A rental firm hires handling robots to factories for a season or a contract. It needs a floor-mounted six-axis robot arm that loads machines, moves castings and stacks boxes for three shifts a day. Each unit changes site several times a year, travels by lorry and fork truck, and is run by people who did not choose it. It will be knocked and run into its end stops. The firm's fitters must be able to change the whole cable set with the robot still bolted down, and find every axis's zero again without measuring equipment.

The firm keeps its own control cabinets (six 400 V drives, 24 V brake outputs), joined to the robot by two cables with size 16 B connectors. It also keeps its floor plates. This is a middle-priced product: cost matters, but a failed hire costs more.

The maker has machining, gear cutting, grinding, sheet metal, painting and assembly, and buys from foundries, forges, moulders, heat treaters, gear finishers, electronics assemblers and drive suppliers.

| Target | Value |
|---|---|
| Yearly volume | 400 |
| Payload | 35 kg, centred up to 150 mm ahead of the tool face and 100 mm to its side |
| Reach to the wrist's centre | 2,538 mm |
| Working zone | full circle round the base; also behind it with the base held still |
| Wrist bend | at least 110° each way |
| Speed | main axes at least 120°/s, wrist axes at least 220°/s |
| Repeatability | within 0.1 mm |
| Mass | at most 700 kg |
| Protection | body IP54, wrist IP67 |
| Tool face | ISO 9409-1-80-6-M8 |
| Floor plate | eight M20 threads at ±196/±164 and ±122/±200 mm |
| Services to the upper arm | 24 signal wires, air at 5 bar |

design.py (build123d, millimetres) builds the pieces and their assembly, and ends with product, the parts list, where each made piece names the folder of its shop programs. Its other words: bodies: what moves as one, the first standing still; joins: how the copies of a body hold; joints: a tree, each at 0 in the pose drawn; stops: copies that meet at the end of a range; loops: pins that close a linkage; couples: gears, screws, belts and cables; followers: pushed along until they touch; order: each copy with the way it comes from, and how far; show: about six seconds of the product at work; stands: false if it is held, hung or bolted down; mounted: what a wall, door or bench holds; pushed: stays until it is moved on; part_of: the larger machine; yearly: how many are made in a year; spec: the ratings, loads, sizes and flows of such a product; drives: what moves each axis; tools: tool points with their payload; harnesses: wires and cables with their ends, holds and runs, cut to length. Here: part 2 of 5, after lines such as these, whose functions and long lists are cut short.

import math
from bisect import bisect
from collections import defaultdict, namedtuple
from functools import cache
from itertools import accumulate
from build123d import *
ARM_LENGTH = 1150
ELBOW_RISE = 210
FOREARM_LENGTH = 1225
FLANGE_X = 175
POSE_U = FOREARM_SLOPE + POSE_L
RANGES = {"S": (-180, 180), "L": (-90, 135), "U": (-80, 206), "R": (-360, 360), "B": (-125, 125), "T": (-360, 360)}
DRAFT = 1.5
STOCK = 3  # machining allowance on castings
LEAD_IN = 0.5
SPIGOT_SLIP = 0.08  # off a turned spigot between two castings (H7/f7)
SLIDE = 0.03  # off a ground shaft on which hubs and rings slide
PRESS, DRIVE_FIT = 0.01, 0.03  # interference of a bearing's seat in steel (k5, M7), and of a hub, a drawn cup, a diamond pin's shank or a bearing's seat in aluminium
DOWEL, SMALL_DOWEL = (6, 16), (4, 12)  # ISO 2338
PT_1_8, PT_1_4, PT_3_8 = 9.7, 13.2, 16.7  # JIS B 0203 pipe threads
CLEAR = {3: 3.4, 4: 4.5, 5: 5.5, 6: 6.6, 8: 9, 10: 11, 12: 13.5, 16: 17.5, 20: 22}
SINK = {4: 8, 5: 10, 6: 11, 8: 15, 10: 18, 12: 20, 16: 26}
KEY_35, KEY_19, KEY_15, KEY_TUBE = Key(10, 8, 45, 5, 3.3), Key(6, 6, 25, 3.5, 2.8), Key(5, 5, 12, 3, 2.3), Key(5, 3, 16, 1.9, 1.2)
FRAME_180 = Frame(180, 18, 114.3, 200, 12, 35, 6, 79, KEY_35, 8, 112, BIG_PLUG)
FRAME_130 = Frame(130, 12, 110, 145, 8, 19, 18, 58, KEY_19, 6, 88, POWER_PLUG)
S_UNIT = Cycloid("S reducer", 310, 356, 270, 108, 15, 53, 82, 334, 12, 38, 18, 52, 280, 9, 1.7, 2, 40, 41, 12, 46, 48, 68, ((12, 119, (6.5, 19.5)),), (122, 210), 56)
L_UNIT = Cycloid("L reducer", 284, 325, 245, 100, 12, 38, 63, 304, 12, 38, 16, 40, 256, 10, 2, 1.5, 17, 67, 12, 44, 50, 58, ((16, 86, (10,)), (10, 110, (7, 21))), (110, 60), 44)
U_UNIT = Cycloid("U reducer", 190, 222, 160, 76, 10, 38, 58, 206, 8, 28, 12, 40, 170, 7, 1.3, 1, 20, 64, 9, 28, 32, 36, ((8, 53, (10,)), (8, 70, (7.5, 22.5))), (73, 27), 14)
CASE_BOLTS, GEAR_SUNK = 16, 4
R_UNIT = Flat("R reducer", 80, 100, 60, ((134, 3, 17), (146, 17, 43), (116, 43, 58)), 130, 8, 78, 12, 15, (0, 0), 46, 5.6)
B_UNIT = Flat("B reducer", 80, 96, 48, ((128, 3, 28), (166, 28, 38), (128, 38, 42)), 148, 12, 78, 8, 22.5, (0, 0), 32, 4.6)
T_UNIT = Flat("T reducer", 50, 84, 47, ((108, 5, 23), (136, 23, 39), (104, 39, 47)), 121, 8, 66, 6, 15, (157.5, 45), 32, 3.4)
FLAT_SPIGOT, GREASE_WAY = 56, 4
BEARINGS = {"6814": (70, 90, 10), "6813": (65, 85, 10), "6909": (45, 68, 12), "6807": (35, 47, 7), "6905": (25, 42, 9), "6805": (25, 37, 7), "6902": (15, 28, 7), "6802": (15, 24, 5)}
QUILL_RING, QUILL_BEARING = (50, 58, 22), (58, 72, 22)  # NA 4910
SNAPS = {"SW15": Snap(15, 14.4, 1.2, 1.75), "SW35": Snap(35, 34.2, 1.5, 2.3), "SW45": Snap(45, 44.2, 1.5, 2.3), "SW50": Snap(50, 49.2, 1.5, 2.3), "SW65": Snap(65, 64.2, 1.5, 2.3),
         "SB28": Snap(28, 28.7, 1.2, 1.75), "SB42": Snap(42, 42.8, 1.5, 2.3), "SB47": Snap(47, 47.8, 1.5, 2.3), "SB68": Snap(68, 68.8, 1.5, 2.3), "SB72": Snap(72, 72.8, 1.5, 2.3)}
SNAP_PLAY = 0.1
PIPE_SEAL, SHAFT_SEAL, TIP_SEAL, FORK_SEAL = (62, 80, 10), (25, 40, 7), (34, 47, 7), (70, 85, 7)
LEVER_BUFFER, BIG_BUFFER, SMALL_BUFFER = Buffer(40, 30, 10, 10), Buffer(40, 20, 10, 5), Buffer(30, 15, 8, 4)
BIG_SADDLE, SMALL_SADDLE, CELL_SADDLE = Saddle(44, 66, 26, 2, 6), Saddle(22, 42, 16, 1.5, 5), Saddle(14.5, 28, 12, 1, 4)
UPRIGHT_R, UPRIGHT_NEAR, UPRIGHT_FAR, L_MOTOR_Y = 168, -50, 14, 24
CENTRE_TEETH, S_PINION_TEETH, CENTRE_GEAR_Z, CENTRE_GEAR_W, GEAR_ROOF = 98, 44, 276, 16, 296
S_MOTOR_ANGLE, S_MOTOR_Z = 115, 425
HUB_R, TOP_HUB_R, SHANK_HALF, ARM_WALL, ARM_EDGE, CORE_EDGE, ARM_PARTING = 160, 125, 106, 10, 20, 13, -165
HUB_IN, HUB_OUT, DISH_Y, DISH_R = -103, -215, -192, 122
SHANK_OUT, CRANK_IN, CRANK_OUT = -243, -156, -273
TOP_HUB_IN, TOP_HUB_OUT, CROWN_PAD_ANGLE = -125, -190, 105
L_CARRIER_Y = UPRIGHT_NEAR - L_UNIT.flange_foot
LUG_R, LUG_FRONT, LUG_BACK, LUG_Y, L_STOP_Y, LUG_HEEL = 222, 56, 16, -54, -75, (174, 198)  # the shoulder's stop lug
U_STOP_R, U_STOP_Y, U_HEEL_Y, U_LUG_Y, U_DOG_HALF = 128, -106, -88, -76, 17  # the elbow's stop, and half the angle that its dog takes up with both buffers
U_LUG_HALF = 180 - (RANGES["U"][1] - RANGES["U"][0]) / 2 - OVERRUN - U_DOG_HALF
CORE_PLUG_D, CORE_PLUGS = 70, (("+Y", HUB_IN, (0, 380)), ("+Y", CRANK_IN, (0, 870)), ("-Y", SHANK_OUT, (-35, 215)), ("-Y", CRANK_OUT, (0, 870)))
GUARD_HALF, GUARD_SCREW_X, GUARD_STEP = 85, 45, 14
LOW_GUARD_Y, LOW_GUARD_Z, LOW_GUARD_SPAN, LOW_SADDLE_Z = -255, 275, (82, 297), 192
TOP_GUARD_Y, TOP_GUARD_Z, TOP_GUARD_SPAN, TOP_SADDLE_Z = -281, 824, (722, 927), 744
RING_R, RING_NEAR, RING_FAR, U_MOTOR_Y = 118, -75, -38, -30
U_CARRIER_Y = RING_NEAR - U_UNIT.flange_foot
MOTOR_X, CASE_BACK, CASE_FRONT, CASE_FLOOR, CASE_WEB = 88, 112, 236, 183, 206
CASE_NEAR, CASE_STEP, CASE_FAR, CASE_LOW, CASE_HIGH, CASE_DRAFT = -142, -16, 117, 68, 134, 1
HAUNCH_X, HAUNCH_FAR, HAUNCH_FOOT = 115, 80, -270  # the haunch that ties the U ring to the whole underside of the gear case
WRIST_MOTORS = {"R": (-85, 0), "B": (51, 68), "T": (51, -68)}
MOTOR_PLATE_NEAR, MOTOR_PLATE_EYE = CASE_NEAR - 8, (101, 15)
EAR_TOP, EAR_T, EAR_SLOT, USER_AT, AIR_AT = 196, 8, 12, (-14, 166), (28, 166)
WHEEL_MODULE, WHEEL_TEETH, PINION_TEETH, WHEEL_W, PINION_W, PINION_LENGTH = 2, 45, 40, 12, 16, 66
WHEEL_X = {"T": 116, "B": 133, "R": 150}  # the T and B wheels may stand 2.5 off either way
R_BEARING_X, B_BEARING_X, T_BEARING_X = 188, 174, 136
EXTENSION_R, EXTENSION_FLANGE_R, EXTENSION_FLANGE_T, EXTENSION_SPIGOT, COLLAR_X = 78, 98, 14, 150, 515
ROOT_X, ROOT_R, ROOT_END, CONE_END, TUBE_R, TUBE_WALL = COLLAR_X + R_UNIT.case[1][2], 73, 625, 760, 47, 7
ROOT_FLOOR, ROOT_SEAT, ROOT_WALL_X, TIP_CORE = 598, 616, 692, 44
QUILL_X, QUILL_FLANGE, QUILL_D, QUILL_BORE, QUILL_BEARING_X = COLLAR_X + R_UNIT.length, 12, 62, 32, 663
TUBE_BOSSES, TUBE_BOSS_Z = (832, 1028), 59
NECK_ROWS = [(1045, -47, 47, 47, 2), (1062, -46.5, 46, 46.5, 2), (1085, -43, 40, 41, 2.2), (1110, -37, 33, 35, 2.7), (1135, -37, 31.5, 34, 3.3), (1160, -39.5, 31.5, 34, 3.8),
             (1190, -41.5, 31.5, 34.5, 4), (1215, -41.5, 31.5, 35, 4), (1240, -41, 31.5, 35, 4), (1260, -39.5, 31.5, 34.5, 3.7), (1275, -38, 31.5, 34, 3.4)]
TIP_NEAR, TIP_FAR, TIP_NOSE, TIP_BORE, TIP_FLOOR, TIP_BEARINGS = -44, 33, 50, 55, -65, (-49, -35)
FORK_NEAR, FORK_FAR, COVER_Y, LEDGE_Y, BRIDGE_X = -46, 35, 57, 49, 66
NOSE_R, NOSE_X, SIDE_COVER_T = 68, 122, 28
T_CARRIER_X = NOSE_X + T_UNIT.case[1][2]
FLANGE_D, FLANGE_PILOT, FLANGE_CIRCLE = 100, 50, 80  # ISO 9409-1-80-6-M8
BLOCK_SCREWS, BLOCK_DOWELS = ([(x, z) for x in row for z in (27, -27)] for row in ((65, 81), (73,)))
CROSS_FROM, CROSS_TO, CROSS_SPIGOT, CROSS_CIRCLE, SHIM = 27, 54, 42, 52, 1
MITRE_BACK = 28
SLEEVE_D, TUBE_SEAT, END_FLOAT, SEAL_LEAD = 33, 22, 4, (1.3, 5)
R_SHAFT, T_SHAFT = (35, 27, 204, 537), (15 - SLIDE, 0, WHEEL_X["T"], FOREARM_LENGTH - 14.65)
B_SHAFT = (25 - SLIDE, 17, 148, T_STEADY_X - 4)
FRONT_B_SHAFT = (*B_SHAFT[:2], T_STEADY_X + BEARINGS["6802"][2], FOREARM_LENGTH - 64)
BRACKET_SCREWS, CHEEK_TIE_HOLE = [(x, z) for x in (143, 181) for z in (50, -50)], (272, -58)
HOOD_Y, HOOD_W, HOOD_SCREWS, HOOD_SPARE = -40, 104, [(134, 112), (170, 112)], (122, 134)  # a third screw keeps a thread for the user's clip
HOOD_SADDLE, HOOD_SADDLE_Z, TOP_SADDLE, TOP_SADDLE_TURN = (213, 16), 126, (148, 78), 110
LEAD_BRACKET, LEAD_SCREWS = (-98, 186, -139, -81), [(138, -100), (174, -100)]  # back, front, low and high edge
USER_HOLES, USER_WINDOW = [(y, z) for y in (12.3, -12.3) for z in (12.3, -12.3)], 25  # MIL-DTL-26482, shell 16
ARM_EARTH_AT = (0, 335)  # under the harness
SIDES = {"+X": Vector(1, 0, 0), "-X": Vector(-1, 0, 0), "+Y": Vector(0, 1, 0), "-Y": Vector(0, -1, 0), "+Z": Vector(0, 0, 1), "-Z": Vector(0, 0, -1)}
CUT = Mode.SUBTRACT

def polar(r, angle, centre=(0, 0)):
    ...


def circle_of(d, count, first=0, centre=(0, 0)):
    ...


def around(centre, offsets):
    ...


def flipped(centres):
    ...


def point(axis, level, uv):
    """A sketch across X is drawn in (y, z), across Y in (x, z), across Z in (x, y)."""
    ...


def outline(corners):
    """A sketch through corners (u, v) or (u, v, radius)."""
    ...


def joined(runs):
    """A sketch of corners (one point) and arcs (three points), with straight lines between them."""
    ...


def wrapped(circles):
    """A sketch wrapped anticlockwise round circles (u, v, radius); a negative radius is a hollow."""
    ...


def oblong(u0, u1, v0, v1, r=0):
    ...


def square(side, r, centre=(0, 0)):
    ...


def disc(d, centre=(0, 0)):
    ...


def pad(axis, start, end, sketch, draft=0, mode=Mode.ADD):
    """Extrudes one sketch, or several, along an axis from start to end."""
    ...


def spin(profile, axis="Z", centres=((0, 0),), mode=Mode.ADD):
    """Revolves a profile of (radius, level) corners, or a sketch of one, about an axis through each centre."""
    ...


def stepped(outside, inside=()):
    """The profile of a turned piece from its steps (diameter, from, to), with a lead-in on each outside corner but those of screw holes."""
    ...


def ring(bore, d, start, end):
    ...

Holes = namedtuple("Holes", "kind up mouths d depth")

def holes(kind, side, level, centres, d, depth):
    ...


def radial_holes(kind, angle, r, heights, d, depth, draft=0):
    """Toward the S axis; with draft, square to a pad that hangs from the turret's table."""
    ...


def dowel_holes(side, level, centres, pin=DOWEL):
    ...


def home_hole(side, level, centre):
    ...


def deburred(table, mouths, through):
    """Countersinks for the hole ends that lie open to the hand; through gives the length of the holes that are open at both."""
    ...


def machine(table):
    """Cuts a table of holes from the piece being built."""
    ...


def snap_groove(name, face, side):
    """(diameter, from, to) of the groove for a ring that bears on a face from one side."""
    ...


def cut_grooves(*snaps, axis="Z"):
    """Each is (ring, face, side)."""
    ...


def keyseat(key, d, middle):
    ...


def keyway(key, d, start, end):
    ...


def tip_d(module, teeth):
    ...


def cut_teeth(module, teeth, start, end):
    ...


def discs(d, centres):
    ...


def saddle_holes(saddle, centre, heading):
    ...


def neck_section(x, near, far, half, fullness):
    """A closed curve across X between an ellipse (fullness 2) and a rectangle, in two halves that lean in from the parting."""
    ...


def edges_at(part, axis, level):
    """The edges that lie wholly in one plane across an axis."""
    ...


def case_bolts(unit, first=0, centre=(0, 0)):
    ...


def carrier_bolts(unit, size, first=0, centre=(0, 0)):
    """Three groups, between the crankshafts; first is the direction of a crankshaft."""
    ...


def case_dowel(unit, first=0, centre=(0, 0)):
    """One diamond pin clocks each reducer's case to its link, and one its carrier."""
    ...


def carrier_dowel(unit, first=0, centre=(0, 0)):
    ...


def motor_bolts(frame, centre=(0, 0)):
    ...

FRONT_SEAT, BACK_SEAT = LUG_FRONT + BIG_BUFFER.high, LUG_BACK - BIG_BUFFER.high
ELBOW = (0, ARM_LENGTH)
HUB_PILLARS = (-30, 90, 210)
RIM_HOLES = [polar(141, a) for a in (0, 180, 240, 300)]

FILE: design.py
TOP_RIM_HOLES = [polar(98, a, ELBOW) for a in (0, 60, 120, 180)]
L_INLET, U_INLET = (0, -57), (0, ARM_LENGTH + 68)
GUARD_SCREWS = {y: [(s * GUARD_SCREW_X, z) for s in (1, -1)] for y, z in ((LOW_GUARD_Y, LOW_GUARD_Z), (TOP_GUARD_Y, TOP_GUARD_Z))}
ARM_HOLES = {
    "L carrier pilot": holes("seat", "+Y", HUB_IN, [(0, 0)], L_UNIT.carrier, HUB_IN - L_CARRIER_Y),
    "U carrier pilot": holes("seat", "+Y", TOP_HUB_IN, [ELBOW], U_UNIT.carrier, TOP_HUB_IN - U_CARRIER_Y),
    "L dowel": dowel_holes("+Y", L_CARRIER_Y, carrier_dowel(L_UNIT, -90)),
    "U dowel": dowel_holes("+Y", U_CARRIER_Y, carrier_dowel(U_UNIT, 90, ELBOW)),
    "L home": home_hole("+X", HUB_R - 1, (-125, 0)),
    "U home": home_hole("-X", 0.5 - TOP_HUB_R, (-140, ARM_LENGTH)),
    "earth": holes("tap", "-Y", SHANK_OUT, [ARM_EARTH_AT], 5, ARM_WALL + 2),
    **{f"core plug {k + 1}": holes("seat", side, y, [centre], CORE_PLUG_D, 8) for k, (side, y, centre) in enumerate(CORE_PLUGS)},
    "large L heads": holes("sink", "-Y", DISH_Y, carrier_bolts(L_UNIT, 16, -90), SINK[16], 18),
    "large L screws": holes("drill", "-Y", DISH_Y + 18, carrier_bolts(L_UNIT, 16, -90), CLEAR[16], 63),
    "small L heads": holes("sink", "-Y", DISH_Y, carrier_bolts(L_UNIT, 10, -90), SINK[10], 14),
    "small L screws": holes("drill", "-Y", DISH_Y + 14, carrier_bolts(L_UNIT, 10, -90), CLEAR[10], 67),
    "U heads": holes("sink", "-Y", TOP_HUB_OUT, carrier_bolts(U_UNIT, 8, 90, ELBOW), SINK[8], 10),
    "U screws": holes("drill", "-Y", TOP_HUB_OUT + 10, carrier_bolts(U_UNIT, 8, 90, ELBOW), CLEAR[8], 49),
    "rim holes": holes("drill", "-Y", HUB_OUT - 3, RIM_HOLES, 8.5, HUB_IN - HUB_OUT + 4),
    "top rim holes": holes("drill", "-Y", TOP_HUB_OUT, TOP_RIM_HOLES, 8.5, TOP_HUB_IN - TOP_HUB_OUT + 1),
    "L grease inlet": holes("tap", "-Y", DISH_Y, [L_INLET], PT_3_8, 14),
    "L grease way": holes("drill", "-Y", DISH_Y, [L_INLET], 10, 80),
    "U grease inlet": holes("tap", "-Y", TOP_HUB_OUT, [U_INLET], PT_1_8, 10),
    "U grease way": holes("drill", "-Y", TOP_HUB_OUT, [U_INLET], 7, 58),
    "front buffer": holes("tap", "+X", LUG_FRONT, [(L_STOP_Y, LUG_R)], BIG_BUFFER.stud, 12),
    "back buffer": holes("tap", "-X", LUG_BACK, [(L_STOP_Y, LUG_R)], BIG_BUFFER.stud, 12),
    "low guard": holes("tap", "-Y", LOW_GUARD_Y, GUARD_SCREWS[LOW_GUARD_Y], 8, 15),
    "top guard": holes("tap", "-Y", TOP_GUARD_Y, GUARD_SCREWS[TOP_GUARD_Y], 8, 22),
}
ARM_BURRS = deburred(ARM_HOLES, ("large L heads", "small L heads", "U heads"), {"rim holes": HUB_IN - HUB_OUT + 3, "top rim holes": TOP_HUB_IN - TOP_HUB_OUT})


@cache
def arm_skin():
    plan = wrapped([(0, 0, HUB_R), (SHANK_HALF + 400, 320, -400), (SHANK_HALF + 500, 930, -500), (*ELBOW, TOP_HUB_R), (-SHANK_HALF - 500, 930, -500), (-SHANK_HALF - 400, 320, -400)])
    outer = [(HUB_OUT, -200), (HUB_OUT, 45, 60), (SHANK_OUT, 110, 60), (SHANK_OUT, 625, 90), (CRANK_OUT, 705, 90), (CRANK_OUT, 1043, 28), (TOP_HUB_OUT, 1122, 28), (TOP_HUB_OUT, 1300)]
    inner = [(TOP_HUB_IN, 1300), (TOP_HUB_IN, 1040, 10), (CRANK_IN, 1030, 10), (CRANK_IN, 735, 200), (HUB_IN, 520, 200), (HUB_IN, -200)]
    with BuildPart() as skin:
        pad("Y", ARM_PARTING, HUB_IN + 5, plan, DRAFT)
        pad("Y", ARM_PARTING, CRANK_OUT - 5, plan, DRAFT)
        pad("X", -200, 200, outline(outer + inner), mode=Mode.INTERSECT)
        crown = [f for f in skin.faces() if f.normal_at().Y < -0.3]
        fillet([e for f in crown for e in f.edges() if sum(e in g.edges() for g in crown) == 1], ARM_EDGE)
        spin(ring(2 * U_STOP_R + 26, 500, CRANK_IN, HUB_IN), "Y", [ELBOW], CUT)
        spin([(0, DISH_Y), (DISH_R, DISH_Y, 6), (DISH_R + 32, SHANK_OUT - 4), (0, SHANK_OUT - 4)], "Y", mode=CUT)
        pad("Y", CRANK_OUT - 2, TOP_HUB_OUT, oblong(-88, 88, 1044, 1240, 62), 12, CUT)
        pad("Y", DISH_Y + 2, HUB_OUT - 3, discs(26, RIM_HOLES), 5)
        pad("Y", SHANK_OUT + 1, LOW_GUARD_Y, discs(26, GUARD_SCREWS[LOW_GUARD_Y]), 8)
        pad("Y", CRANK_OUT + 1, TOP_GUARD_Y, discs(32, GUARD_SCREWS[TOP_GUARD_Y]), 8)
        side_pads = [oblong(-128, -95, 960, 1008, 6), oblong(95, 127, 1012, 1056, 6), oblong(-134, -100, 190, 232, 6)]
        pad("Y", ARM_PARTING, ARM_PARTING - 30, side_pads, 3)
        pad("Y", ARM_PARTING, CRANK_IN - 1, side_pads, 3)
        for end in (TOP_HUB_OUT + 12, TOP_HUB_IN - 3):
            pad("Y", ARM_PARTING, end, Pos(*ELBOW) * Rot(0, 0, CROWN_PAD_ANGLE) * oblong(TOP_HUB_R - 15, TOP_HUB_R + 6, -20, 20, 4), 3)
        pad("Y", HUB_IN - 1, LUG_Y, oblong(LUG_BACK, LUG_FRONT, LUG_R - 30, LUG_R + 26, 6), DRAFT)
        pad("Y", HUB_IN - 1, LUG_Y, oblong(BACK_SEAT + BIG_BUFFER.stroke, FRONT_SEAT - BIG_BUFFER.stroke, *LUG_HEEL, 3), DRAFT)
        edge = [[polar(r, 270 + f * U_LUG_HALF, ELBOW) for f in way] for r, way in ((U_STOP_R + 15, (-1, 0, 1)), (U_STOP_R - 13, (1, 0, -1)))]
        pad("Y", CRANK_IN - 1, U_LUG_Y, joined(edge), DRAFT)
        pad("Y", HUB_IN, L_CARRIER_Y - 7, disc(130), 10, CUT)
        pad("Y", TOP_HUB_IN, U_CARRIER_Y - 6, disc(80, ELBOW), 10, CUT)
    return skin.part


@cache
def arm_room():
    """One hollow from hub to hub, with a pillar round each group of screws and a web behind the stop lug."""
    w, half = ARM_WALL, SHANK_HALF - ARM_WALL - 1
    outer = [(DISH_Y + 13, -140), (DISH_Y + 13, 136, 10), (SHANK_OUT + w, 170, 16), (SHANK_OUT + w, 627, 90), (CRANK_OUT + w, 707, 80), (CRANK_OUT + w, 1022, 16), (TOP_HUB_OUT + 12, 1048, 10), (TOP_HUB_OUT + 12, 1250)]
    inner = [(U_CARRIER_Y - 17, 1250), (U_CARRIER_Y - 17, 1085, 10), (CRANK_IN - w, 1066, 10), (CRANK_IN - w, 733, 200), (HUB_IN - w, 518, 200), (HUB_IN - w, 160, 20), (L_CARRIER_Y - 20, 135, 20), (L_CARRIER_Y - 20, -140)]
    with BuildPart() as room:
        pad("X", -half, half, outline([(*outer[0], 16), *outer[1:6], (CRANK_IN - w, 1045, 16), *inner[3:-1], (*inner[-1], 16)]))
        fillet(edges_at(room, "X", half) + edges_at(room, "X", -half), CORE_EDGE)
        pad("X", CORE_EDGE + 2 - half, half - CORE_EDGE - 2, outline([(CRANK_OUT + 2 * w, 1000), (CRANK_OUT + 2 * w, 1020), *outer[6:], *inner[:3], (CRANK_IN - w, 1000)]))
        pad("Y", -90, -290, wrapped([(0, -10, 108), (56, 1030, 52), (*ELBOW, 76), (-56, 1030, 52)]), mode=Mode.INTERSECT)
        spin([(0, L_CARRIER_Y - 20), (HUB_R - 13, L_CARRIER_Y - 20, 8), (HUB_R - 13, DISH_Y + 13, 8), (0, DISH_Y + 13)], "Y")
        lower = [wrapped([(*polar(r, a + b), e) for r, b, e in ((86, -10, 17), (110, -21, 13), (110, -7, 13), (110, 7, 13), (110, 21, 13), (86, 10, 17))]) for a in HUB_PILLARS]
        upper = [wrapped([(*polar(r, a + b, ELBOW), 11) for r, b in ((53, -10), (71, -23), (76, 0), (71, 23), (53, 10))]) for a in (30, 150, 270)]
        pad("Y", -90, -290, [*lower, *upper, oblong(LUG_BACK - 12, LUG_FRONT + 12, LUG_R - 8, LUG_R + 8, 7), *discs(22, RIM_HOLES), disc(32, L_INLET), disc(26, U_INLET)], mode=CUT)
        for side, y, centre in CORE_PLUGS:
            pad("Y", y - (w + 2) * SIDES[side].Y, y + SIDES[side].Y, disc(CORE_PLUG_D - 2 * STOCK, centre))
    return room.part


def make_lower_arm():
    with BuildPart() as arm:
        add(arm_skin())
        add(arm_room(), mode=CUT)
        machine(ARM_HOLES | ARM_BURRS)
    return arm.part


# ================================================================ Elbow
U_AXIS = (0, -ELBOW_RISE)
U_CASE_BOLTS = case_bolts(U_UNIT, 90 - POSE_U, U_AXIS)
U_CLAMPS = [(x, z) for x, z in U_CASE_BOLTS[::2] if x < 50]
CASE_SCREWS = [(y, s * z) for y, z in ((-114, 58), (-54, 58), (18, 123), (107, 98)) for s in (1, -1)] + [(104, 0)]
CASE_DOWELS = [(86, 124), (86, -124)]
EXTENSION_CIRCLE = 176
EXTENSION_SCREWS, EXTENSION_DOWEL = circle_of(EXTENSION_CIRCLE, 8, 22.5), circle_of(EXTENSION_CIRCLE, 1, 90)
PINION_ROOM = tip_d(WHEEL_MODULE, PINION_TEETH) + 8
CASE_SNAP = ("SB68", R_BEARING_X, -1)
U_DOG_ANGLE = 90 - sum(RANGES["U"]) / 2
FAR_SADDLE, HOOD_SEAT_X = (150, -20), HOOD_SADDLE[0] - 16
R_OUTLET = (142, -77)


def by_dog(side, r, sunk=0):
    """A point of the dog's seat for one buffer, whose face lies on a ray from the U axis."""
    ray = U_DOG_ANGLE + side * U_DOG_HALF
    return polar(-SMALL_BUFFER.high - sunk, ray + side * 90, polar(r, ray, U_AXIS))


def elbow_buffer(side):
    lean = math.tan(math.radians(DRAFT))
    mouth = point("Y", U_STOP_Y, by_dog(side, U_STOP_R, lean * (RING_NEAR + STOCK - U_STOP_Y)))
    return Holes("tap", point("Y", -lean, polar(1, U_DOG_ANGLE + side * (U_DOG_HALF + 90))).normalized(), [mouth], SMALL_BUFFER.stud, 12)


def case_top(y):
    return CASE_HIGH + (CASE_FAR - abs(y)) * math.tan(math.radians(CASE_DRAFT))


TOP_SADDLE_PLACE = Pos(*TOP_SADDLE, case_top(TOP_SADDLE[1])) * Rot(-CASE_DRAFT, 0, 0) * Rot(0, 0, TOP_SADDLE_TURN)
ELBOW_HOLES = {
    "reducer pilot": holes("seat", "-Y", RING_NEAR, [U_AXIS], U_UNIT.body, 20),
    "reducer screws": holes("tap", "-Y", RING_NEAR, U_CASE_BOLTS, 8, 23),
    "reducer dowel": dowel_holes("-Y", RING_NEAR, case_dowel(U_UNIT, 90 - POSE_U, U_AXIS)),
    "U home": home_hole("-X", -RING_R - 1.5, (-58, -ELBOW_RISE)),
    "clamping holes": holes("drill", "-Y", RING_NEAR, U_CLAMPS, CLEAR[6], RING_FAR - RING_NEAR + 1),
    "bracket screws": holes("tap", "-Y", CASE_NEAR, BRACKET_SCREWS, 6, 13),
    "hood screws": holes("tap", "-Y", HOOD_Y, HOOD_SCREWS, 6, 14),
    "U motor pilot": holes("seat", "+Y", U_MOTOR_Y, [U_AXIS], FRAME_130.pilot, 24),
    "U motor screws": holes("tap", "+Y", U_MOTOR_Y, motor_bolts(FRAME_130, U_AXIS), 8, 15),
    "U grease outlet": holes("tap", "+Y", RING_FAR, [polar(80, 270, U_AXIS)], PT_3_8, 18),
    "R grease outlet": holes("tap", "-Y", CASE_NEAR + 1, [R_OUTLET], PT_3_8, 14),
    "R grease way": holes("drill", "-Y", CASE_NEAR + 1, [R_OUTLET], 10, 92),
    "far saddle": holes("tap", "+Y", CASE_FAR + 2, saddle_holes(SMALL_SADDLE, FAR_SADDLE, 90), 5, 11),
    "lead bracket": holes("tap", "+Y", CASE_FAR + 2, LEAD_SCREWS, 6, 13),
    "top saddle": Holes("tap", Plane(TOP_SADDLE_PLACE).z_dir, [(TOP_SADDLE_PLACE * Pos(*p)).position for p in saddle_holes(SMALL_SADDLE, (0, 0), 0)], 5, 11),
    "hood saddle": holes("tap", "+Z", HOOD_SADDLE_Z, saddle_holes(BIG_SADDLE, HOOD_SADDLE, 0), 6, 12),
    "bearing seat": holes("seat", "-X", CASE_FLOOR, [(0, 0)], BEARINGS["6909"][1] - DRIVE_FIT, R_BEARING_X + BEARINGS["6909"][2] - CASE_FLOOR),
    "ring groove": holes("groove", "-X", snap_groove(*CASE_SNAP)[1], [(0, 0)], SNAPS["SB68"].groove, SNAPS["SB68"].t + SNAP_PLAY),
    "grease ways": holes("drill", "-X", CASE_FLOOR, circle_of(92, 6, 30), 8, CASE_WEB - CASE_FLOOR + 4),
    "plate screws": holes("tap", "-X", CASE_BACK, CASE_SCREWS, 6, 16),
    "plate dowels": dowel_holes("-X", CASE_BACK, CASE_DOWELS),
    "extension pilot": holes("seat", "+X", CASE_FRONT, [(0, 0)], EXTENSION_SPIGOT, 7),
    "extension screws": holes("tap", "+X", CASE_FRONT, EXTENSION_SCREWS, 8, 19),
    "extension dowel": dowel_holes("+X", CASE_FRONT, EXTENSION_DOWEL),
    "upper buffer": elbow_buffer(1),
    "lower buffer": elbow_buffer(-1),
}


def case_sketch():
    """The outline round the three wrist motors, with draft from the parting at y = 0."""
    near = CASE_NEAR + STOCK
    root = CASE_LOW + (CASE_STEP - near) * math.tan(math.radians(CASE_DRAFT))
    half = [(CASE_FAR, CASE_HIGH, 22), (0, case_top(0)), (CASE_STEP, case_top(CASE_STEP), 14), (CASE_STEP, root, 12), (near, CASE_LOW, 12)]
    return outline(half + [(y, -z, *r) for y, z, *r in half[::-1]])


@cache
def elbow_skin():
    plan = wrapped([(*U_AXIS, RING_R + 2), (138, -200, 22), (214, -168, -50), (212, -98, 16), (212, -60, 10), (130, -60, 10), (93, -82, -25)])
    with BuildPart() as cheek:
        pad("Y", RING_FAR, RING_NEAR + STOCK, plan, DRAFT)
        fillet(edges_at(cheek, "Y", RING_FAR), 5)
    with BuildPart() as haunch:
        pad("Y", RING_FAR - 8, HAUNCH_FAR, plan, DRAFT)
        pad("X", 0, CASE_FRONT, outline([(RING_FAR - 8, -60), (RING_FAR - 8, HAUNCH_FOOT), (5, -175, 70), (HAUNCH_FAR, 3 - CASE_HIGH), (HAUNCH_FAR, -60)]), mode=Mode.INTERSECT)
        back = [(10, RING_FAR - 8), (HAUNCH_X, RING_FAR + 10, 20), (HAUNCH_X + 3, HAUNCH_FAR)]
        pad("Z", -300, 0, outline([*back, (186, HAUNCH_FAR), (198, CASE_STEP), (CASE_FRONT - 8, RING_FAR - 8)]), mode=Mode.INTERSECT)
    with BuildPart() as skin:
        pad("X", CASE_BACK, CASE_FRONT - 10, case_sketch())
        spin([(0, CASE_BACK), (185, CASE_BACK), (185, 184), (EXTENSION_FLANGE_R - 8, CASE_FRONT - 12), (0, CASE_FRONT - 12)], "X", mode=Mode.INTERSECT)
        spin([(0, CASE_BACK + 1), (EXTENSION_FLANGE_R, CASE_BACK + 14, 4), (EXTENSION_FLANGE_R, CASE_FRONT), (0, CASE_FRONT)], "X")
        add([cheek.part, haunch.part])
        for end in (43, -43):
            pad("Y", 0, HOOD_SADDLE[1] + end, oblong(HOOD_SEAT_X, HOOD_SADDLE[0] + 16, 70, HOOD_SADDLE_Z + STOCK), DRAFT)
        pad("Y", RING_NEAR + STOCK, RING_NEAR, disc(U_UNIT.flange + 2, U_AXIS), DRAFT)
        pad("Y", RING_FAR, U_MOTOR_Y, square(FRAME_130.square + 4, 16, U_AXIS), 5)
        pad("Y", CASE_NEAR + 12, CASE_NEAR, discs(20, BRACKET_SCREWS), 5)
        pad("Y", CASE_STEP + 6, HOOD_Y, discs(22, HOOD_SCREWS), 3)
        pad("Y", CASE_FAR - 4, CASE_FAR + 2, [Pos(*FAR_SADDLE) * oblong(-30, 30, -11, 11, 5), *discs(20, LEAD_SCREWS)], 5)
        pad("Y", RING_NEAR + STOCK + 1, CASE_NEAR + 1, wrapped([(*R_OUTLET, 17), (R_OUTLET[0], 8 - CASE_LOW, 17)]), DRAFT)
        pad("Y", RING_NEAR + STOCK, U_STOP_Y - 16, outline([(*by_dog(side, U_STOP_R + r), 2) for side in (-1, 1) for r in (-13, 19)[::-side]]), DRAFT)
        heel = [(*by_dog(side, U_STOP_R + r, SMALL_BUFFER.stroke - SMALL_BUFFER.high), 2) for side in (-1, 1) for r in (-10, 19)[::-side]]
        pad("Y", RING_NEAR + STOCK, U_HEEL_Y, outline(heel), DRAFT)
    return skin.part


@cache
def elbow_room():
    """The gear rooms of U and of the wrist drives; a sump makes a box of the haunch."""
    with BuildPart() as sump:
        pad("Y", -54, 40, wrapped([(147, -76, 12), (147, -128, 12), (184, -95, 12), (184, -76, 12)]))
        fillet(edges_at(sump, "Y", -54) + edges_at(sump, "Y", 40), 6)
    with BuildPart() as room:
        pad("X", CASE_BACK - 6, CASE_FLOOR, disc(108))
        pad("X", CASE_BACK - 6, CASE_FLOOR, discs(PINION_ROOM, WRIST_MOTORS.values()))
        add(sump.part)
        spin([(0, CASE_FLOOR), (30, CASE_FLOOR), (30, CASE_WEB), (68, CASE_WEB, 10), (68, CASE_FRONT + 6), (0, CASE_FRONT + 6)], "X")
        rough = U_UNIT.body / 2 - STOCK
        spin([(0, RING_NEAR - 6), (rough, RING_NEAR - 6), (rough, -53, 2), (50, -53), (50, U_MOTOR_Y + 6), (0, U_MOTOR_Y + 6)], "Y", [U_AXIS])
    return room.part


def make_elbow_housing():
    with BuildPart() as housing:
        add(elbow_skin())
        add(elbow_room(), mode=CUT)
        pad("X", HOOD_SEAT_X, CASE_FRONT, oblong(-90, 90, HOOD_SADDLE_Z, HOOD_SADDLE_Z + 30), mode=CUT)
        machine(ELBOW_HOLES)
    return housing.part


MOTOR_PLATE_T = CASE_BACK - MOTOR_X
MOTOR_PLATE_HOLES = {
    "motor pilots": holes("seat", "-X", MOTOR_X, WRIST_MOTORS.values(), FRAME_130.pilot, 6),
    "pinion ways": holes("sink", "-X", MOTOR_X + 6, WRIST_MOTORS.values(), PINION_ROOM, MOTOR_PLATE_T - 5.5),
    "motor screws": holes("tap", "-X", MOTOR_X, [p for c in WRIST_MOTORS.values() for p in motor_bolts(FRAME_130, c)], 8, 16),
    "screw heads": holes("sink", "-X", MOTOR_X, CASE_SCREWS, SINK[6], 7),
    "screws": holes("drill", "-X", MOTOR_X + 7, CASE_SCREWS, CLEAR[6], MOTOR_PLATE_T - 6),
    "user socket": holes("drill", "-X", CASE_BACK - EAR_T, [USER_AT], USER_WINDOW, EAR_T + 0.5),
    "socket screws": holes("tap", "-X", CASE_BACK - EAR_T, around(USER_AT, USER_HOLES), 3, EAR_T + 1.5),
    "air outlet": holes("tap", "-X", CASE_BACK - EAR_T, [AIR_AT], PT_3_8, EAR_T + 3),
    "lifting eye": holes("tap", "-Y", MOTOR_PLATE_NEAR, [MOTOR_PLATE_EYE], 6, 12),
    "shaft relief": holes("sink", "+X", CASE_BACK, [(0, 0)], 22, 8),
    "dowels": dowel_holes("+X", CASE_BACK, CASE_DOWELS),
}

def motor_plate_sketch():
    return outline([(CASE_FAR, CASE_HIGH, 22), (52, CASE_HIGH, 12), (52, EAR_TOP, 10), (HOOD_Y, EAR_TOP, 10), (HOOD_Y, CASE_LOW, 12), (MOTOR_PLATE_NEAR, CASE_LOW, 12),
                    (MOTOR_PLATE_NEAR, -CASE_LOW, 12), (CASE_STEP, -CASE_LOW, 12), (CASE_STEP, -CASE_HIGH, 16), (CASE_FAR, -CASE_HIGH, 22)])


def ear_step():
    return oblong(HOOD_Y - 20, 80, CASE_HIGH + 2, EAR_TOP + 10)


def ear_slot():
    """The user socket's wires drop in through it."""
    return oblong(USER_AT[0] - EAR_SLOT / 2, USER_AT[0] + EAR_SLOT / 2, USER_AT[1], EAR_TOP + 10)


def make_motor_plate():
    """Carries the three wrist motors, and on its ear the user's socket and air outlet."""
    with BuildPart() as plate:
        pad("X", MOTOR_X, CASE_BACK, motor_plate_sketch())
        chamfer(edges_at(plate, "X", MOTOR_X) + edges_at(plate, "X", CASE_BACK), LEAD_IN)
        pad("X", MOTOR_X, CASE_BACK - EAR_T, ear_step(), mode=CUT)
        pad("X", MOTOR_X, CASE_BACK, ear_slot(), mode=CUT)
        machine(MOTOR_PLATE_HOLES)
    return plate.part


def inner_bolts(unit, centre=(0, 0)):
    return circle_of(unit.inner_circle, unit.inner_count, unit.inner_first, centre)


def grease_ways(unit):
    """Through carrier and discs, between the posts."""
    return circle_of(unit.shaft + 18, unit.inner_count // 2, unit.inner_first + 180 / unit.inner_count)


def outer_bolts(unit):
    bolts = circle_of(unit.circle, unit.count, 0 if unit is T_UNIT else 180 / unit.count)
    return bolts[1:] if unit is T_UNIT else bolts


EXTENSION_BACK, EXTENSION_FLOOR, EXTENSION_WALL = CASE_FRONT - 6, COLLAR_X - 28, 9
EXTENSION_TUBE = [(EXTENSION_R + 2, 254), (EXTENSION_R, 260), (EXTENSION_R, COLLAR_X - 24), (EXTENSION_R + 1.5, COLLAR_X - 20)]
EXTENSION_HOLES = {
    "screws": holes("drill", "+X", CASE_FRONT + EXTENSION_FLANGE_T, EXTENSION_SCREWS, CLEAR[8], EXTENSION_FLANGE_T + 1),
    "dowel": dowel_holes("-X", CASE_FRONT, EXTENSION_DOWEL),
    "reducer screws": holes("tap", "+X", COLLAR_X, inner_bolts(R_UNIT), 6, 21),
    "reducer dowel": dowel_holes("+X", COLLAR_X, carrier_dowel(R_UNIT)),
    "R home": home_hole("+Z", EXTENSION_TUBE[-1][0], (COLLAR_X - 10, 0)),
    "grease ways": holes("drill", "+X", COLLAR_X, grease_ways(R_UNIT), GREASE_WAY, COLLAR_X - EXTENSION_FLOOR + 2),
}


def make_extension():
    inner, spigot, bore, flange = EXTENSION_R - EXTENSION_WALL, (EXTENSION_SPIGOT - SPIGOT_SLIP) / 2, FLAT_SPIGOT / 2, CASE_FRONT + EXTENSION_FLANGE_T
    collar = EXTENSION_TUBE[-1][0]
    with BuildPart() as tube:
        spin([(inner, EXTENSION_BACK), (spigot - LEAD_IN, EXTENSION_BACK), (spigot, EXTENSION_BACK + LEAD_IN), (spigot, CASE_FRONT), (EXTENSION_FLANGE_R, CASE_FRONT), (EXTENSION_FLANGE_R, flange),
              (EXTENSION_R + 2, flange), *EXTENSION_TUBE, (collar, COLLAR_X - LEAD_IN), (collar - LEAD_IN, COLLAR_X),
              (bore + LEAD_IN, COLLAR_X), (bore, COLLAR_X - LEAD_IN), (bore, EXTENSION_FLOOR), (inner, EXTENSION_FLOOR, 8)], "X")
        machine(EXTENSION_HOLES)
    return tube.part


# ================================================================ Forearm
WRIST_AT = (FOREARM_LENGTH, 0)
SET_SCREW, SET_SCREW_X = (8, 16, 2), -42  # ISO 4027: thread, length, flat of the point; the B carrier covers it
R_INLET, R_INLET_Y = (ROOT_WALL_X - 4, 0), 64  # ahead of the needle bearing, so that fresh grease passes it and the whole reducer
QUILL_BEARING_END = QUILL_BEARING_X + QUILL_BEARING[2]
ROOT_SNAP, QUILL_SNAP = ("SB72", QUILL_BEARING_X, -1), ("SW50", QUILL_BEARING_END, 1)
CROSS_SCREWS = [polar(CROSS_CIRCLE / 2, a) for a in (60, 90, 120, 240, 270, 300)]
CROSS_WAYS = circle_of(CROSS_CIRCLE, 2)  # grease from the forearm's tip to the gear cover
FOREARM_HOLES = {
    "reducer pilot": holes("seat", "-X", ROOT_X, [(0, 0)], R_UNIT.case[2][0], 17),
    "needle bearing": holes("seat", "-X", QUILL_BEARING_X - 6, [(0, 0)], QUILL_BEARING[1] - DRIVE_FIT, QUILL_BEARING[2] + 6),
    "relief": holes("seat", "-X", QUILL_BEARING_END, [(0, 0)], 64, ROOT_WALL_X - QUILL_BEARING_END),
    "seal seat": holes("seat", "-X", ROOT_WALL_X, [(0, 0)], *SHAFT_SEAL[1:]),
    "steady seat": holes("seat", "-X", ROOT_WALL_X + SHAFT_SEAL[2], [(0, 0)], BEARINGS["6805"][1] - 2 * PRESS, BEARINGS["6805"][2] + 1),
    "root screws": holes("drill", "-X", ROOT_X, outer_bolts(R_UNIT), CLEAR[6], ROOT_SEAT - ROOT_X + 1),
    "nose bore": holes("seat", "+X", FOREARM_LENGTH + TIP_NOSE, [(0, 0)], TIP_BORE, TIP_NOSE - TIP_FLOOR),
    "set screw": holes("tap", "-Y", TIP_NEAR, [(FOREARM_LENGTH + SET_SCREW_X, 0)], SET_SCREW[0], 20),
    "root dowel": dowel_holes("-X", ROOT_X, case_dowel(R_UNIT)),
    "B carrier dowel": dowel_holes("-Y", TIP_NEAR, carrier_dowel(B_UNIT, 0, WRIST_AT)),
    "R home": home_hole("+Z", ROOT_R + 7, (ROOT_X + 22, 0)),
    "B home": home_hole("+Z", B_UNIT.carrier / 2, (FOREARM_LENGTH, -33)),
    "B carrier pilot": holes("seat", "-Y", TIP_NEAR, [WRIST_AT], FLAT_SPIGOT, -TIP_NEAR - 8),
    "B carrier screws": holes("tap", "-Y", TIP_NEAR, inner_bolts(B_UNIT, WRIST_AT), 6, 13),
    "cross housing pilot": holes("seat", "+Y", TIP_FAR, [WRIST_AT], CROSS_SPIGOT, TIP_FAR - 12),
    "cross housing screws": holes("tap", "+Y", TIP_FAR, around(WRIST_AT, CROSS_SCREWS), 4, 10),
    "grease ways": holes("drill", "+Y", TIP_FAR, around(WRIST_AT, CROSS_WAYS), 5, 8),
    "R grease inlet": holes("tap", "+Y", R_INLET_Y, [R_INLET], PT_1_8, 10),
    "R grease way": holes("drill", "+Y", R_INLET_Y, [R_INLET], GREASE_WAY, 34),
    "equipment bosses": holes("tap", "+Z", TUBE_BOSS_Z, [(x, 0) for x in TUBE_BOSSES], 8, 10),
}


@cache
def forearm_skin():
    tube = [(x, -r, r, r, 2) for x, r in ((ROOT_END - 5, 57), (660, 54), (700, 50.5), (735, 48), (CONE_END + 10, TUBE_R), *((x, TUBE_R) for x in (810, 860, 910, 960, 1000, 1025)))]
    with BuildPart() as rib:
        pad("Y", -8, 8, outline([(ROOT_X + 4, 40), (ROOT_X + 4, ROOT_R + 7), (608, ROOT_R + 7, 20), (ROOT_END, ROOT_R, 20), (CONE_END + 25, TUBE_R - 5), (CONE_END + 25, 30)]))
        fillet([e for y in (8, -8) for e in edges_at(rib, "Y", y) if min((e @ 0).Z, (e @ 1).Z) > 41], 5)
    with BuildPart() as skin:
        loft([neck_section(*row) for row in tube + NECK_ROWS])
        spin([(0, ROOT_X), (ROOT_R, ROOT_X), (ROOT_R, ROOT_END - 1, 2), (50, ROOT_END), (0, ROOT_END)], "X")
        add([Rot(a, 0, 0) * rib.part for a in (0, 90, 180, 270)])
        spin([(0, 36), (24, 36), (11, TUBE_BOSS_Z, 3), (0, TUBE_BOSS_Z)], "Z", [(x, 0) for x in TUBE_BOSSES])
        spin([(0, 44), (14, 44), (11, R_INLET_Y), (0, R_INLET_Y)], "Y", [R_INLET])
        spin([(0, TIP_NEAR), (48, TIP_NEAR), (48, -23, 4), (20, -21), (0, -21)], "Y", [WRIST_AT])
        spin([(0, 10), (30, 10), (36, 16), (36, TIP_FAR), (0, TIP_FAR)], "Y", [WRIST_AT])
    return skin.part


@cache
def forearm_room():
    """The way for the quill and the two long shafts."""
    inner, rough, seat, floor = TUBE_R - TUBE_WALL, R_UNIT.case[2][0] / 2 - STOCK, QUILL_BEARING_X - 6, FOREARM_LENGTH + TIP_FLOOR
    with BuildPart() as room:
        spin([(0, ROOT_X - 6), (rough, ROOT_X - 6), (rough, ROOT_FLOOR, 5), (45, ROOT_FLOOR, 3), (43, seat, 4), (29, seat), (29, ROOT_WALL_X - STOCK),
              (17, ROOT_WALL_X - STOCK), (17, ROOT_WALL_X + 19), (inner, ROOT_WALL_X + 19, 6), (inner, 1055, 60),
              (25, 1112, 60), (25, floor - 20), (TIP_CORE / 2, floor - 10), (TIP_CORE / 2, floor + STOCK), (24.5, floor + 8), (24.5, FOREARM_LENGTH + TIP_NOSE + 6), (0, FOREARM_LENGTH + TIP_NOSE + 6)], "X")
    return room.part


def head_pocket(y, z):
    """The floor and the outline of the pocket for a root screw's head."""
    return z - math.copysign(6, z), oblong(ROOT_SEAT, ROOT_END + 5, y - 9.5, y + 9.5, 4.5)


def make_forearm():
    with BuildPart() as forearm:
        add(forearm_skin())
        chamfer(edges_at(forearm, "X", ROOT_X), LEAD_IN)
        add(forearm_room(), mode=CUT)
        for y, z in outer_bolts(R_UNIT):
            floor, sketch = head_pocket(y, z)
            pad("Z", floor, math.copysign(ROOT_R, z), sketch, mode=CUT)
        machine(FOREARM_HOLES)
        cut_grooves(ROOT_SNAP, axis="X")
    return forearm.part


QUILL_ENDS, QUILL_ROOT = (QUILL_X - 3, QUILL_BEARING_END + 4), QUILL_X + QUILL_FLANGE
QUILL_PROFILE = stepped([(R_UNIT.shaft + 4 - SLIDE, QUILL_ENDS[0], QUILL_X), (R_UNIT.carrier - 2, QUILL_X, QUILL_ROOT), (QUILL_D, QUILL_ROOT, QUILL_BEARING_X - 3),
                         (QUILL_RING[1] - 2, QUILL_BEARING_X - 3, QUILL_BEARING_X), (QUILL_RING[0] + 2 * PRESS, QUILL_BEARING_X, QUILL_ENDS[1])], [(QUILL_BORE, *QUILL_ENDS)])
QUILL_CORNER = QUILL_PROFILE.index((QUILL_D / 2, QUILL_ROOT))
QUILL_PROFILE[QUILL_CORNER:QUILL_CORNER + 1] = [(QUILL_D / 2 + 2.5, QUILL_ROOT), (QUILL_D / 2 + 1, QUILL_ROOT + 1), (QUILL_D / 2, QUILL_ROOT + 4)]  # eases the flange into the neck
QUILL_HOLES = {
    "screws": holes("drill", "-Z", QUILL_X, inner_bolts(R_UNIT), CLEAR[6], QUILL_FLANGE + 1),
    "grease ways": holes("drill", "-Z", QUILL_X, grease_ways(R_UNIT), GREASE_WAY, 7),
    **{f"grease port {k + 1}": radial_holes("drill", math.degrees(math.atan2(y, x)), R_UNIT.carrier / 2 - 1, [QUILL_X + 5], GREASE_WAY, 19) for k, (x, y) in enumerate(grease_ways(R_UNIT))},
}


def make_r_quill():
    """Stands on the R reducer's carrier and gives the forearm a second bearing, 130 ahead of the reducer's own."""
    with BuildPart() as quill:
        spin(QUILL_PROFILE)
        cut_grooves(QUILL_SNAP)
        machine(QUILL_HOLES)
    return quill.part


CARTRIDGE_ENDS, CARTRIDGE_SNAP = (TIP_FLOOR + SHIM, TIP_BEARINGS[1] + 3), ("SB47", TIP_BEARINGS[0], -1)
CARTRIDGE_PROFILE = stepped([(TIP_BORE - SLIDE, *CARTRIDGE_ENDS)], [(BEARINGS["6807"][1] - PRESS, CARTRIDGE_ENDS[0], TIP_BEARINGS[1]), (44, TIP_BEARINGS[1], CARTRIDGE_ENDS[1])])
CARTRIDGE_NOTCH = (TIP_BORE - 4, SET_SCREW_X - 0.3, SET_SCREW_X + 3.7)  # diameter, from, to
SET_SCREW_TIP = CARTRIDGE_NOTCH[0] / 2 + CARTRIDGE_NOTCH[1] - SET_SCREW_X + SET_SCREW[2] / 2


def make_tip_cartridge():
    """Holds the B drive bevel's bearings and seal. A set screw's point on the sloping side of its groove draws it back onto its shim."""
    d, start, end = CARTRIDGE_NOTCH
    with BuildPart() as cartridge:
        spin(CARTRIDGE_PROFILE)
        spin([(d / 2, start), (d / 2 + 3, start - 3), (d / 2 + 3, end), (d / 2, end)], mode=CUT)
        cut_grooves(CARTRIDGE_SNAP)
    return cartridge.part


# ================================================================ Wrist
RING_Y = TIP_NEAR - B_UNIT.case[1][1]
COVER_SCREWS = [(x, s * z) for x, z in ((-40, 42), (24, 45), (70, 42), (100, 40.5)) for s in (1, -1)]
COVER_FLANGE, COVER_WALL, COVER_TOP = 6, 5, 106
WRIST_CLAMPS = outer_bolts(B_UNIT)[2:10]
WRIST_HOLES = {
    "B reducer pilot": holes("seat", "-Y", RING_Y, [(0, 0)], B_UNIT.case[0][0], FORK_NEAR - RING_Y + 1),
    "B reducer screws": holes("tap", "-Y", RING_Y, outer_bolts(B_UNIT), 6, 16),
    "clamping holes": holes("drill", "-Y", RING_Y, WRIST_CLAMPS, 5, FORK_NEAR - RING_Y + 1),
    "B reducer dowel": dowel_holes("-Y", RING_Y, case_dowel(B_UNIT)),
    "gear ledge": holes("seat", "+Y", COVER_Y, [(72, 0)], 74, COVER_Y - LEDGE_Y),
    "bearing seat": holes("seat", "+Y", COVER_Y, [(0, 0)], BEARINGS["6813"][1] - PRESS, COVER_Y - FORK_FAR + 1),
    "block screws": holes("tap", "+Y", LEDGE_Y, BLOCK_SCREWS, 4, 9),
    "block dowels": dowel_holes("+Y", LEDGE_Y, BLOCK_DOWELS, SMALL_DOWEL),
    "cover screws": holes("tap", "+Y", COVER_Y, COVER_SCREWS, 4, 12),
    "T reducer pilot": holes("seat", "+X", NOSE_X, [(0, 0)], T_UNIT.case[2][0], 8.5),
    "T reducer screws": holes("tap", "+X", NOSE_X, outer_bolts(T_UNIT), 6, 11),
    "T reducer dowel": dowel_holes("+X", NOSE_X, flipped(case_dowel(T_UNIT))),
    "B home": home_hole("+Z", B_UNIT.case[1][0] / 2, (0, -59)),
    "T home": home_hole("-Z", -NOSE_R, (98, 0)),
}


def cover_sketch():
    return outline([(-50, -52, 14), (30, -52, 60), (NOSE_X - 4, -46, 8), (NOSE_X - 4, 46, 8), (30, 52, 60), (-50, 52, 14), (-51, 0, 400)])


@cache
def wrist_skin():
    heel, ring_r, swing = BRIDGE_X - 11, B_UNIT.case[1][0] / 2, math.radians(180 - RANGES["B"][1])
    flank = lambda x: (x * math.sin(swing) - 37) / math.cos(swing)  # clears the forearm's neck at full bend

    def relieve(sketch):
        """Leaves draft on the walls round a gap."""
        for end in (90, -90):
            pad("Z", 0, end, sketch, -CASE_DRAFT, CUT)

    with BuildPart() as nose:
        pad("X", heel, NOSE_X, disc(2 * NOSE_R))
        pad("Y", -80, COVER_Y, outline([(heel, flank(heel)), (heel, -flank(heel)), (NOSE_X, -flank(NOSE_X)), (NOSE_X, flank(NOSE_X))]), mode=Mode.INTERSECT)
        relieve(outline([(0, -80), (BRIDGE_X, -80), (BRIDGE_X, 22), (heel, FORK_FAR), (0, FORK_FAR)]))
    with BuildPart() as skin:
        pad("Y", FORK_NEAR, RING_Y + 8, wrapped([(0, 0, ring_r - 2), (92, -28, 18), (92, 28, 18)]), 25)
        relieve(oblong(-100, NOSE_X, -100, RING_Y + 8))
        pad("Y", FORK_FAR, COVER_Y, cover_sketch())
        spin([(0, RING_Y), (ring_r, RING_Y), (ring_r, FORK_NEAR, 2), (0, FORK_NEAR)], "Y")
        relieve(oblong(-100, NOSE_X, FORK_NEAR, FORK_FAR))
        add(nose.part)
    return skin.part


@cache
def wrist_room():
    """The gear room and its window to the far cover."""
    with BuildPart() as room:
        spin([(0, 71.5), (26, 71.5, 3), (46, 92, 8), (46, NOSE_X + 6), (0, NOSE_X + 6)], "X")
        pad("Y", 10, COVER_Y + 6, outline([(74, -21), (86, -21), (88, -28), (112, -28, 6), (112, 28, 6), (88, 28), (86, 21), (74, 21)]))
        pad("Z", -19.5, 19.5, outline([(30, COVER_Y + 6), (30, LEDGE_Y), (47, LEDGE_Y), (62, 40), (66, 34), (76, 27), (80, 18), (80, COVER_Y + 6)]))
        pad("Y", RING_Y - 6, FORK_NEAR + 1, disc(B_UNIT.case[0][0] - 2 * STOCK))
        pad("Y", FORK_FAR - 1, COVER_Y + 6, disc(BEARINGS["6813"][1] - 2 * STOCK))
    return room.part


def make_wrist_body():
    with BuildPart() as body:
        add(wrist_skin())
        add(wrist_room(), mode=CUT)
        machine(WRIST_HOLES)
    return body.part


GEAR_COVER_HOLES = {"screws": holes("drill", "+Y", COVER_Y + COVER_FLANGE, COVER_SCREWS, CLEAR[4], COVER_FLANGE + 1)}


def cover_dome(wall):
    with BuildPart() as dome:
        pad("Y", COVER_Y, COVER_TOP, wrapped([(0, 0, 38 - wall), (105, -23, 12.5 - wall), (105, 23, 12.5 - wall)]), 3)
        pad("Z", -50, 50, outline([(-50, COVER_Y), (130, COVER_Y), (130, 69 - wall), (42 - wall / 4, COVER_TOP - wall, 40), (-50, COVER_TOP - wall)]), mode=Mode.INTERSECT)
        crown = [f for f in dome.faces() if f.normal_at().Y > 0.5]
        fillet([e for f in crown for e in f.edges() if sum(e in g.edges() for g in crown) == 1], 8 - wall)
    return dome.part


@cache
def gear_cover_skin():
    with BuildPart() as skin:
        pad("Y", COVER_Y, COVER_Y + COVER_FLANGE, cover_sketch(), 3)
        add(cover_dome(0))
        add(cover_dome(COVER_WALL), mode=CUT)
    return skin.part


def make_gear_cover():
    with BuildPart() as cover:
        add(gear_cover_skin())
        machine(GEAR_COVER_HOLES)
    return cover.part


# The wrist's grease goes in at the side cover, through the B reducer, the bevel gears and the T reducer, and out at the flange's rim
SIDE_COVER_PROFILE = [(82.5, 0), (83, 0.5), (83, 9), (81, 11), (66, 11), (56, 25), (53, 26.5), (42, 26.5), (40, SIDE_COVER_T), (0, SIDE_COVER_T), (0, 20), (50, 20), (60, 6), (64, 6), (64, 0.5), (64.5, 0)]
SIDE_COVER_HOLES = {
    "heads": holes("sink", "+Z", 11, outer_bolts(B_UNIT), SINK[6], 5),
    "screws": holes("drill", "+Z", 6, outer_bolts(B_UNIT), CLEAR[6], 7),
    "grease inlet": holes("tap", "+Z", SIDE_COVER_T, [(0, 0)], PT_1_8, 10),
}


def make_side_cover():
    with BuildPart() as cover:
        spin(SIDE_COVER_PROFILE)
        machine(SIDE_COVER_HOLES)
    return cover.part


FLANGE_T, FLANGE_PORT = FLANGE_X - T_CARRIER_X, 22
FLANGE_PROFILE = stepped([(FLANGE_D, -3, FLANGE_T)], [(T_UNIT.carrier, -3, 0), (54, 0, 5.5), (0, 5.5, FLANGE_T - 6), (FLANGE_PILOT, FLANGE_T - 6, FLANGE_T)])
FLANGE_HOLES = {
    "tool screws": holes("tap", "+Z", FLANGE_T, circle_of(FLANGE_CIRCLE, 6, 120), 8, 20),
    "tool dowel": holes("ream", "+Z", FLANGE_T, [polar(FLANGE_CIRCLE / 2, 90)], 8, 8),
    "carrier dowel": holes("ream", "+Z", FLANGE_T, flipped(carrier_dowel(T_UNIT)), DOWEL[0], FLANGE_T + 0.5),
    "T home": home_hole("-Y", -FLANGE_D / 2, (0, FLANGE_T / 2)),
    "heads": holes("sink", "+Z", FLANGE_T, flipped(inner_bolts(T_UNIT)), SINK[6], 7),
    "screws": holes("drill", "+Z", FLANGE_T - 7, flipped(inner_bolts(T_UNIT)), CLEAR[6], 8),
    "grease outlet": radial_holes("tap", FLANGE_PORT, FLANGE_D / 2, [5.7], PT_1_8, 8),
    "grease way": radial_holes("drill", FLANGE_PORT, FLANGE_D / 2, [3.4], GREASE_WAY, 25),
}


def make_tool_flange():
    with BuildPart() as flange:
        spin(FLANGE_PROFILE)
        machine(FLANGE_HOLES)
    return flange.part


# ================================================================ Gears and shafts
# The flanks run at up to 16 m/s, so a gear shop finishes them after hardening, on the ground seats: spurs are ground to ISO 1328 grade 5,
# and bevels are lapped in pairs and marked as sets. Their seats are ground with the gear chucked on pins in its tooth gaps.
# Motor gears: z = 0 is the motor's flange face. seat is where the end screw bears.
MotorGear = namedtuple("MotorGear", "frame module teeth start end hub hub_end seat")


def sun_gear(unit, frame, reach, hub):
    end = reach - GEAR_SUNK + 1
    return MotorGear(frame, unit.module, unit.sun, end - unit.gear_w - 3, end, hub, frame.tip + 9, end)


S_GEAR = MotorGear(FRAME_180, S_UNIT.module, S_PINION_TEETH, S_MOTOR_Z - CENTRE_GEAR_Z - CENTRE_GEAR_W - 1, S_MOTOR_Z - CENTRE_GEAR_Z + 1, 52, None, 124)
L_GEAR = sun_gear(L_UNIT, FRAME_180, L_MOTOR_Y - L_CARRIER_Y, 52)
U_GEAR = sun_gear(U_UNIT, FRAME_130, U_MOTOR_Y - U_CARRIER_Y, 32)


def motor_gear_profile(g):
    f, neck = g.frame, math.floor(g.module * (g.teeth - 2.5) - 0.2)
    hub = [(g.hub, f.shoulder, g.hub_end), (neck, g.hub_end, g.start)] if g.hub_end else [(g.hub, f.shoulder, g.start)]
    sink = [(SINK[f.end_screw], g.seat, g.end)] if g.seat < g.end else []
    return stepped(hub + [(tip_d(g.module, g.teeth), g.start, g.end)], [(f.shaft, f.shoulder, f.tip + 3), (CLEAR[f.end_screw], f.tip + 3, g.seat)] + sink)


def motor_gear(g):
    with BuildPart() as gear:
        spin(motor_gear_profile(g))
        cut_teeth(g.module, g.teeth, g.start, g.end)
        keyway(g.frame.key, g.frame.shaft, g.frame.shoulder, g.frame.tip)
    return gear.part


def make_s_input_gear():
    return motor_gear(S_GEAR)


def make_l_input_gear():
    return motor_gear(L_GEAR)


def make_u_input_gear():
    return motor_gear(U_GEAR)


# Spur gears of the wrist drives: keyed is (key, bore, from, to).
Wheel = namedtuple("Wheel", "profile teeth start end keyed snaps", defaults=[()])
WHEEL_D = tip_d(WHEEL_MODULE, WHEEL_TEETH)


def pinion(axis):
    start, bore = WHEEL_X[axis] - (PINION_W - WHEEL_W) / 2 - MOTOR_X - FRAME_130.shoulder, FRAME_130.shaft
    outside = [(32, 0, start), (tip_d(WHEEL_MODULE, PINION_TEETH), start, start + PINION_W), (32, start + PINION_W, PINION_LENGTH)]
    return Wheel(stepped(outside, [(bore, 0, PINION_LENGTH)]), PINION_TEETH, start, start + PINION_W, (KEY_19, bore, 0, PINION_LENGTH))


def r_wheel():
    """The R tube is driven against a shoulder beyond the bearings, so that it swells no journal."""
    journal, inner, tube = (x - WHEEL_X["R"] for x in (R_BEARING_X, B_BEARING_X, R_SHAFT[2]))
    floor, end = inner + BEARINGS["6905"][2], tube + TUBE_SEAT
    profile = stepped([(WHEEL_D, 0, WHEEL_W), (52, WHEEL_W, journal), (45 + PRESS, journal, tube), (43.5, tube, end)],
                      [(42 - PRESS, 0, floor), (38, floor, floor + 3), (30, floor + 3, tube), (35 - DRIVE_FIT, tube, end)])
    return Wheel(profile, WHEEL_TEETH, 0, WHEEL_W, (KEY_TUBE, 35, tube + 1, end), (("SW45", journal + BEARINGS["6909"][2], 1), ("SB42", inner, -1)))


def b_wheel():
    """It rides on the T shaft's rear bearing, and the B tube's key slides in its hub."""
    seat, end = T_BEARING_X - WHEEL_X["B"], B_BEARING_X - 3 - WHEEL_X["B"]
    floor = seat + BEARINGS["6902"][2]
    return Wheel(stepped([(WHEEL_D, 0, WHEEL_W), (35, WHEEL_W, end)], [(28 - PRESS, 0, floor), (25, floor, end)]), WHEEL_TEETH, 0, WHEEL_W, (KEY_TUBE, 25, floor, end), (("SB28", seat, -1),))


B_TUBE_END, T_HUB = FRONT_B_SHAFT[3] - FOREARM_LENGTH, T_BEARING_X - SHIM - WHEEL_X["T"]
B_HUB_END = B_TUBE_END - TUBE_SEAT
END_PINION, MIDDLE_PINION, R_WHEEL, B_WHEEL = pinion("T"), pinion("B"), r_wheel(), b_wheel()
T_WHEEL = Wheel(stepped([(WHEEL_D, 0, WHEEL_W), (24, WHEEL_W, T_HUB)], [(15, 0, T_HUB)]), WHEEL_TEETH, 0, WHEEL_W, (KEY_15, 15, 0, T_HUB))


def wheel(w):
    with BuildPart() as gear:
        spin(w.profile)
        cut_grooves(*w.snaps)
        cut_teeth(WHEEL_MODULE, w.teeth, w.start, w.end)
        keyway(*w.keyed)
    return gear.part


def make_end_pinion():
    """Drives T, and turned end for end drives R."""
    return wheel(END_PINION)


def make_middle_pinion():
    return wheel(MIDDLE_PINION)


def make_t_wheel():
    return wheel(T_WHEEL)


def make_b_wheel():
    return wheel(B_WHEEL)


def make_r_wheel():
    return wheel(R_WHEEL)


def shaft_length(shaft):
    return shaft[3] - shaft[2]


def shaft_keys(shaft):
    key = KEY_TUBE if shaft[1] else KEY_15
    inset = key.length / 2 + (2 if shaft[1] else 0.7)
    return key, (inset + (SEAL_LEAD[1] - 1) * (shaft is B_SHAFT), shaft_length(shaft) - inset)


def shaft_profile(shaft):
    """The B tube's rear end has a 15 degree lead for the seal's lip."""
    r, length, (rise, lead) = shaft[0] / 2, shaft_length(shaft), SEAL_LEAD if shaft is B_SHAFT else (0.3, 0.3)
    return [(shaft[1] / 2, 0), (r - rise, 0), (r, lead), (r, length - 0.3), (r - 0.3, length), (shaft[1] / 2, length)]


def end_thread(side, level):
    return holes("tap", side, level, [(0, 0)], 5, 12)


T_FRONT_BEARING = (-MITRE_BACK - SHIM - BEARINGS["6902"][2], -MITRE_BACK - SHIM)
T_SHAFT_HOLES = {"back": end_thread("-Z", 0), "front": end_thread("+Z", shaft_length(T_SHAFT))}
T_SHAFT_SNAPS = ("SW15", T_BEARING_X + BEARINGS["6902"][2] - T_SHAFT[2], 1), ("SW15", FOREARM_LENGTH + T_FRONT_BEARING[0] - SHIM - T_SHAFT[2], -1)


def long_shaft(shaft):
    key, middles = shaft_keys(shaft)
    with BuildPart() as bar:
        spin(shaft_profile(shaft))
        for middle in middles:
            keyseat(key, shaft[0], middle)
        if shaft is T_SHAFT:
            cut_grooves(*T_SHAFT_SNAPS)
            machine(T_SHAFT_HOLES)
    return bar.part


def make_r_shaft():
    return long_shaft(R_SHAFT)


def make_b_shaft():
    return long_shaft(B_SHAFT)


def make_front_b_shaft():
    return long_shaft(FRONT_B_SHAFT)


def make_t_shaft():
    return long_shaft(T_SHAFT)
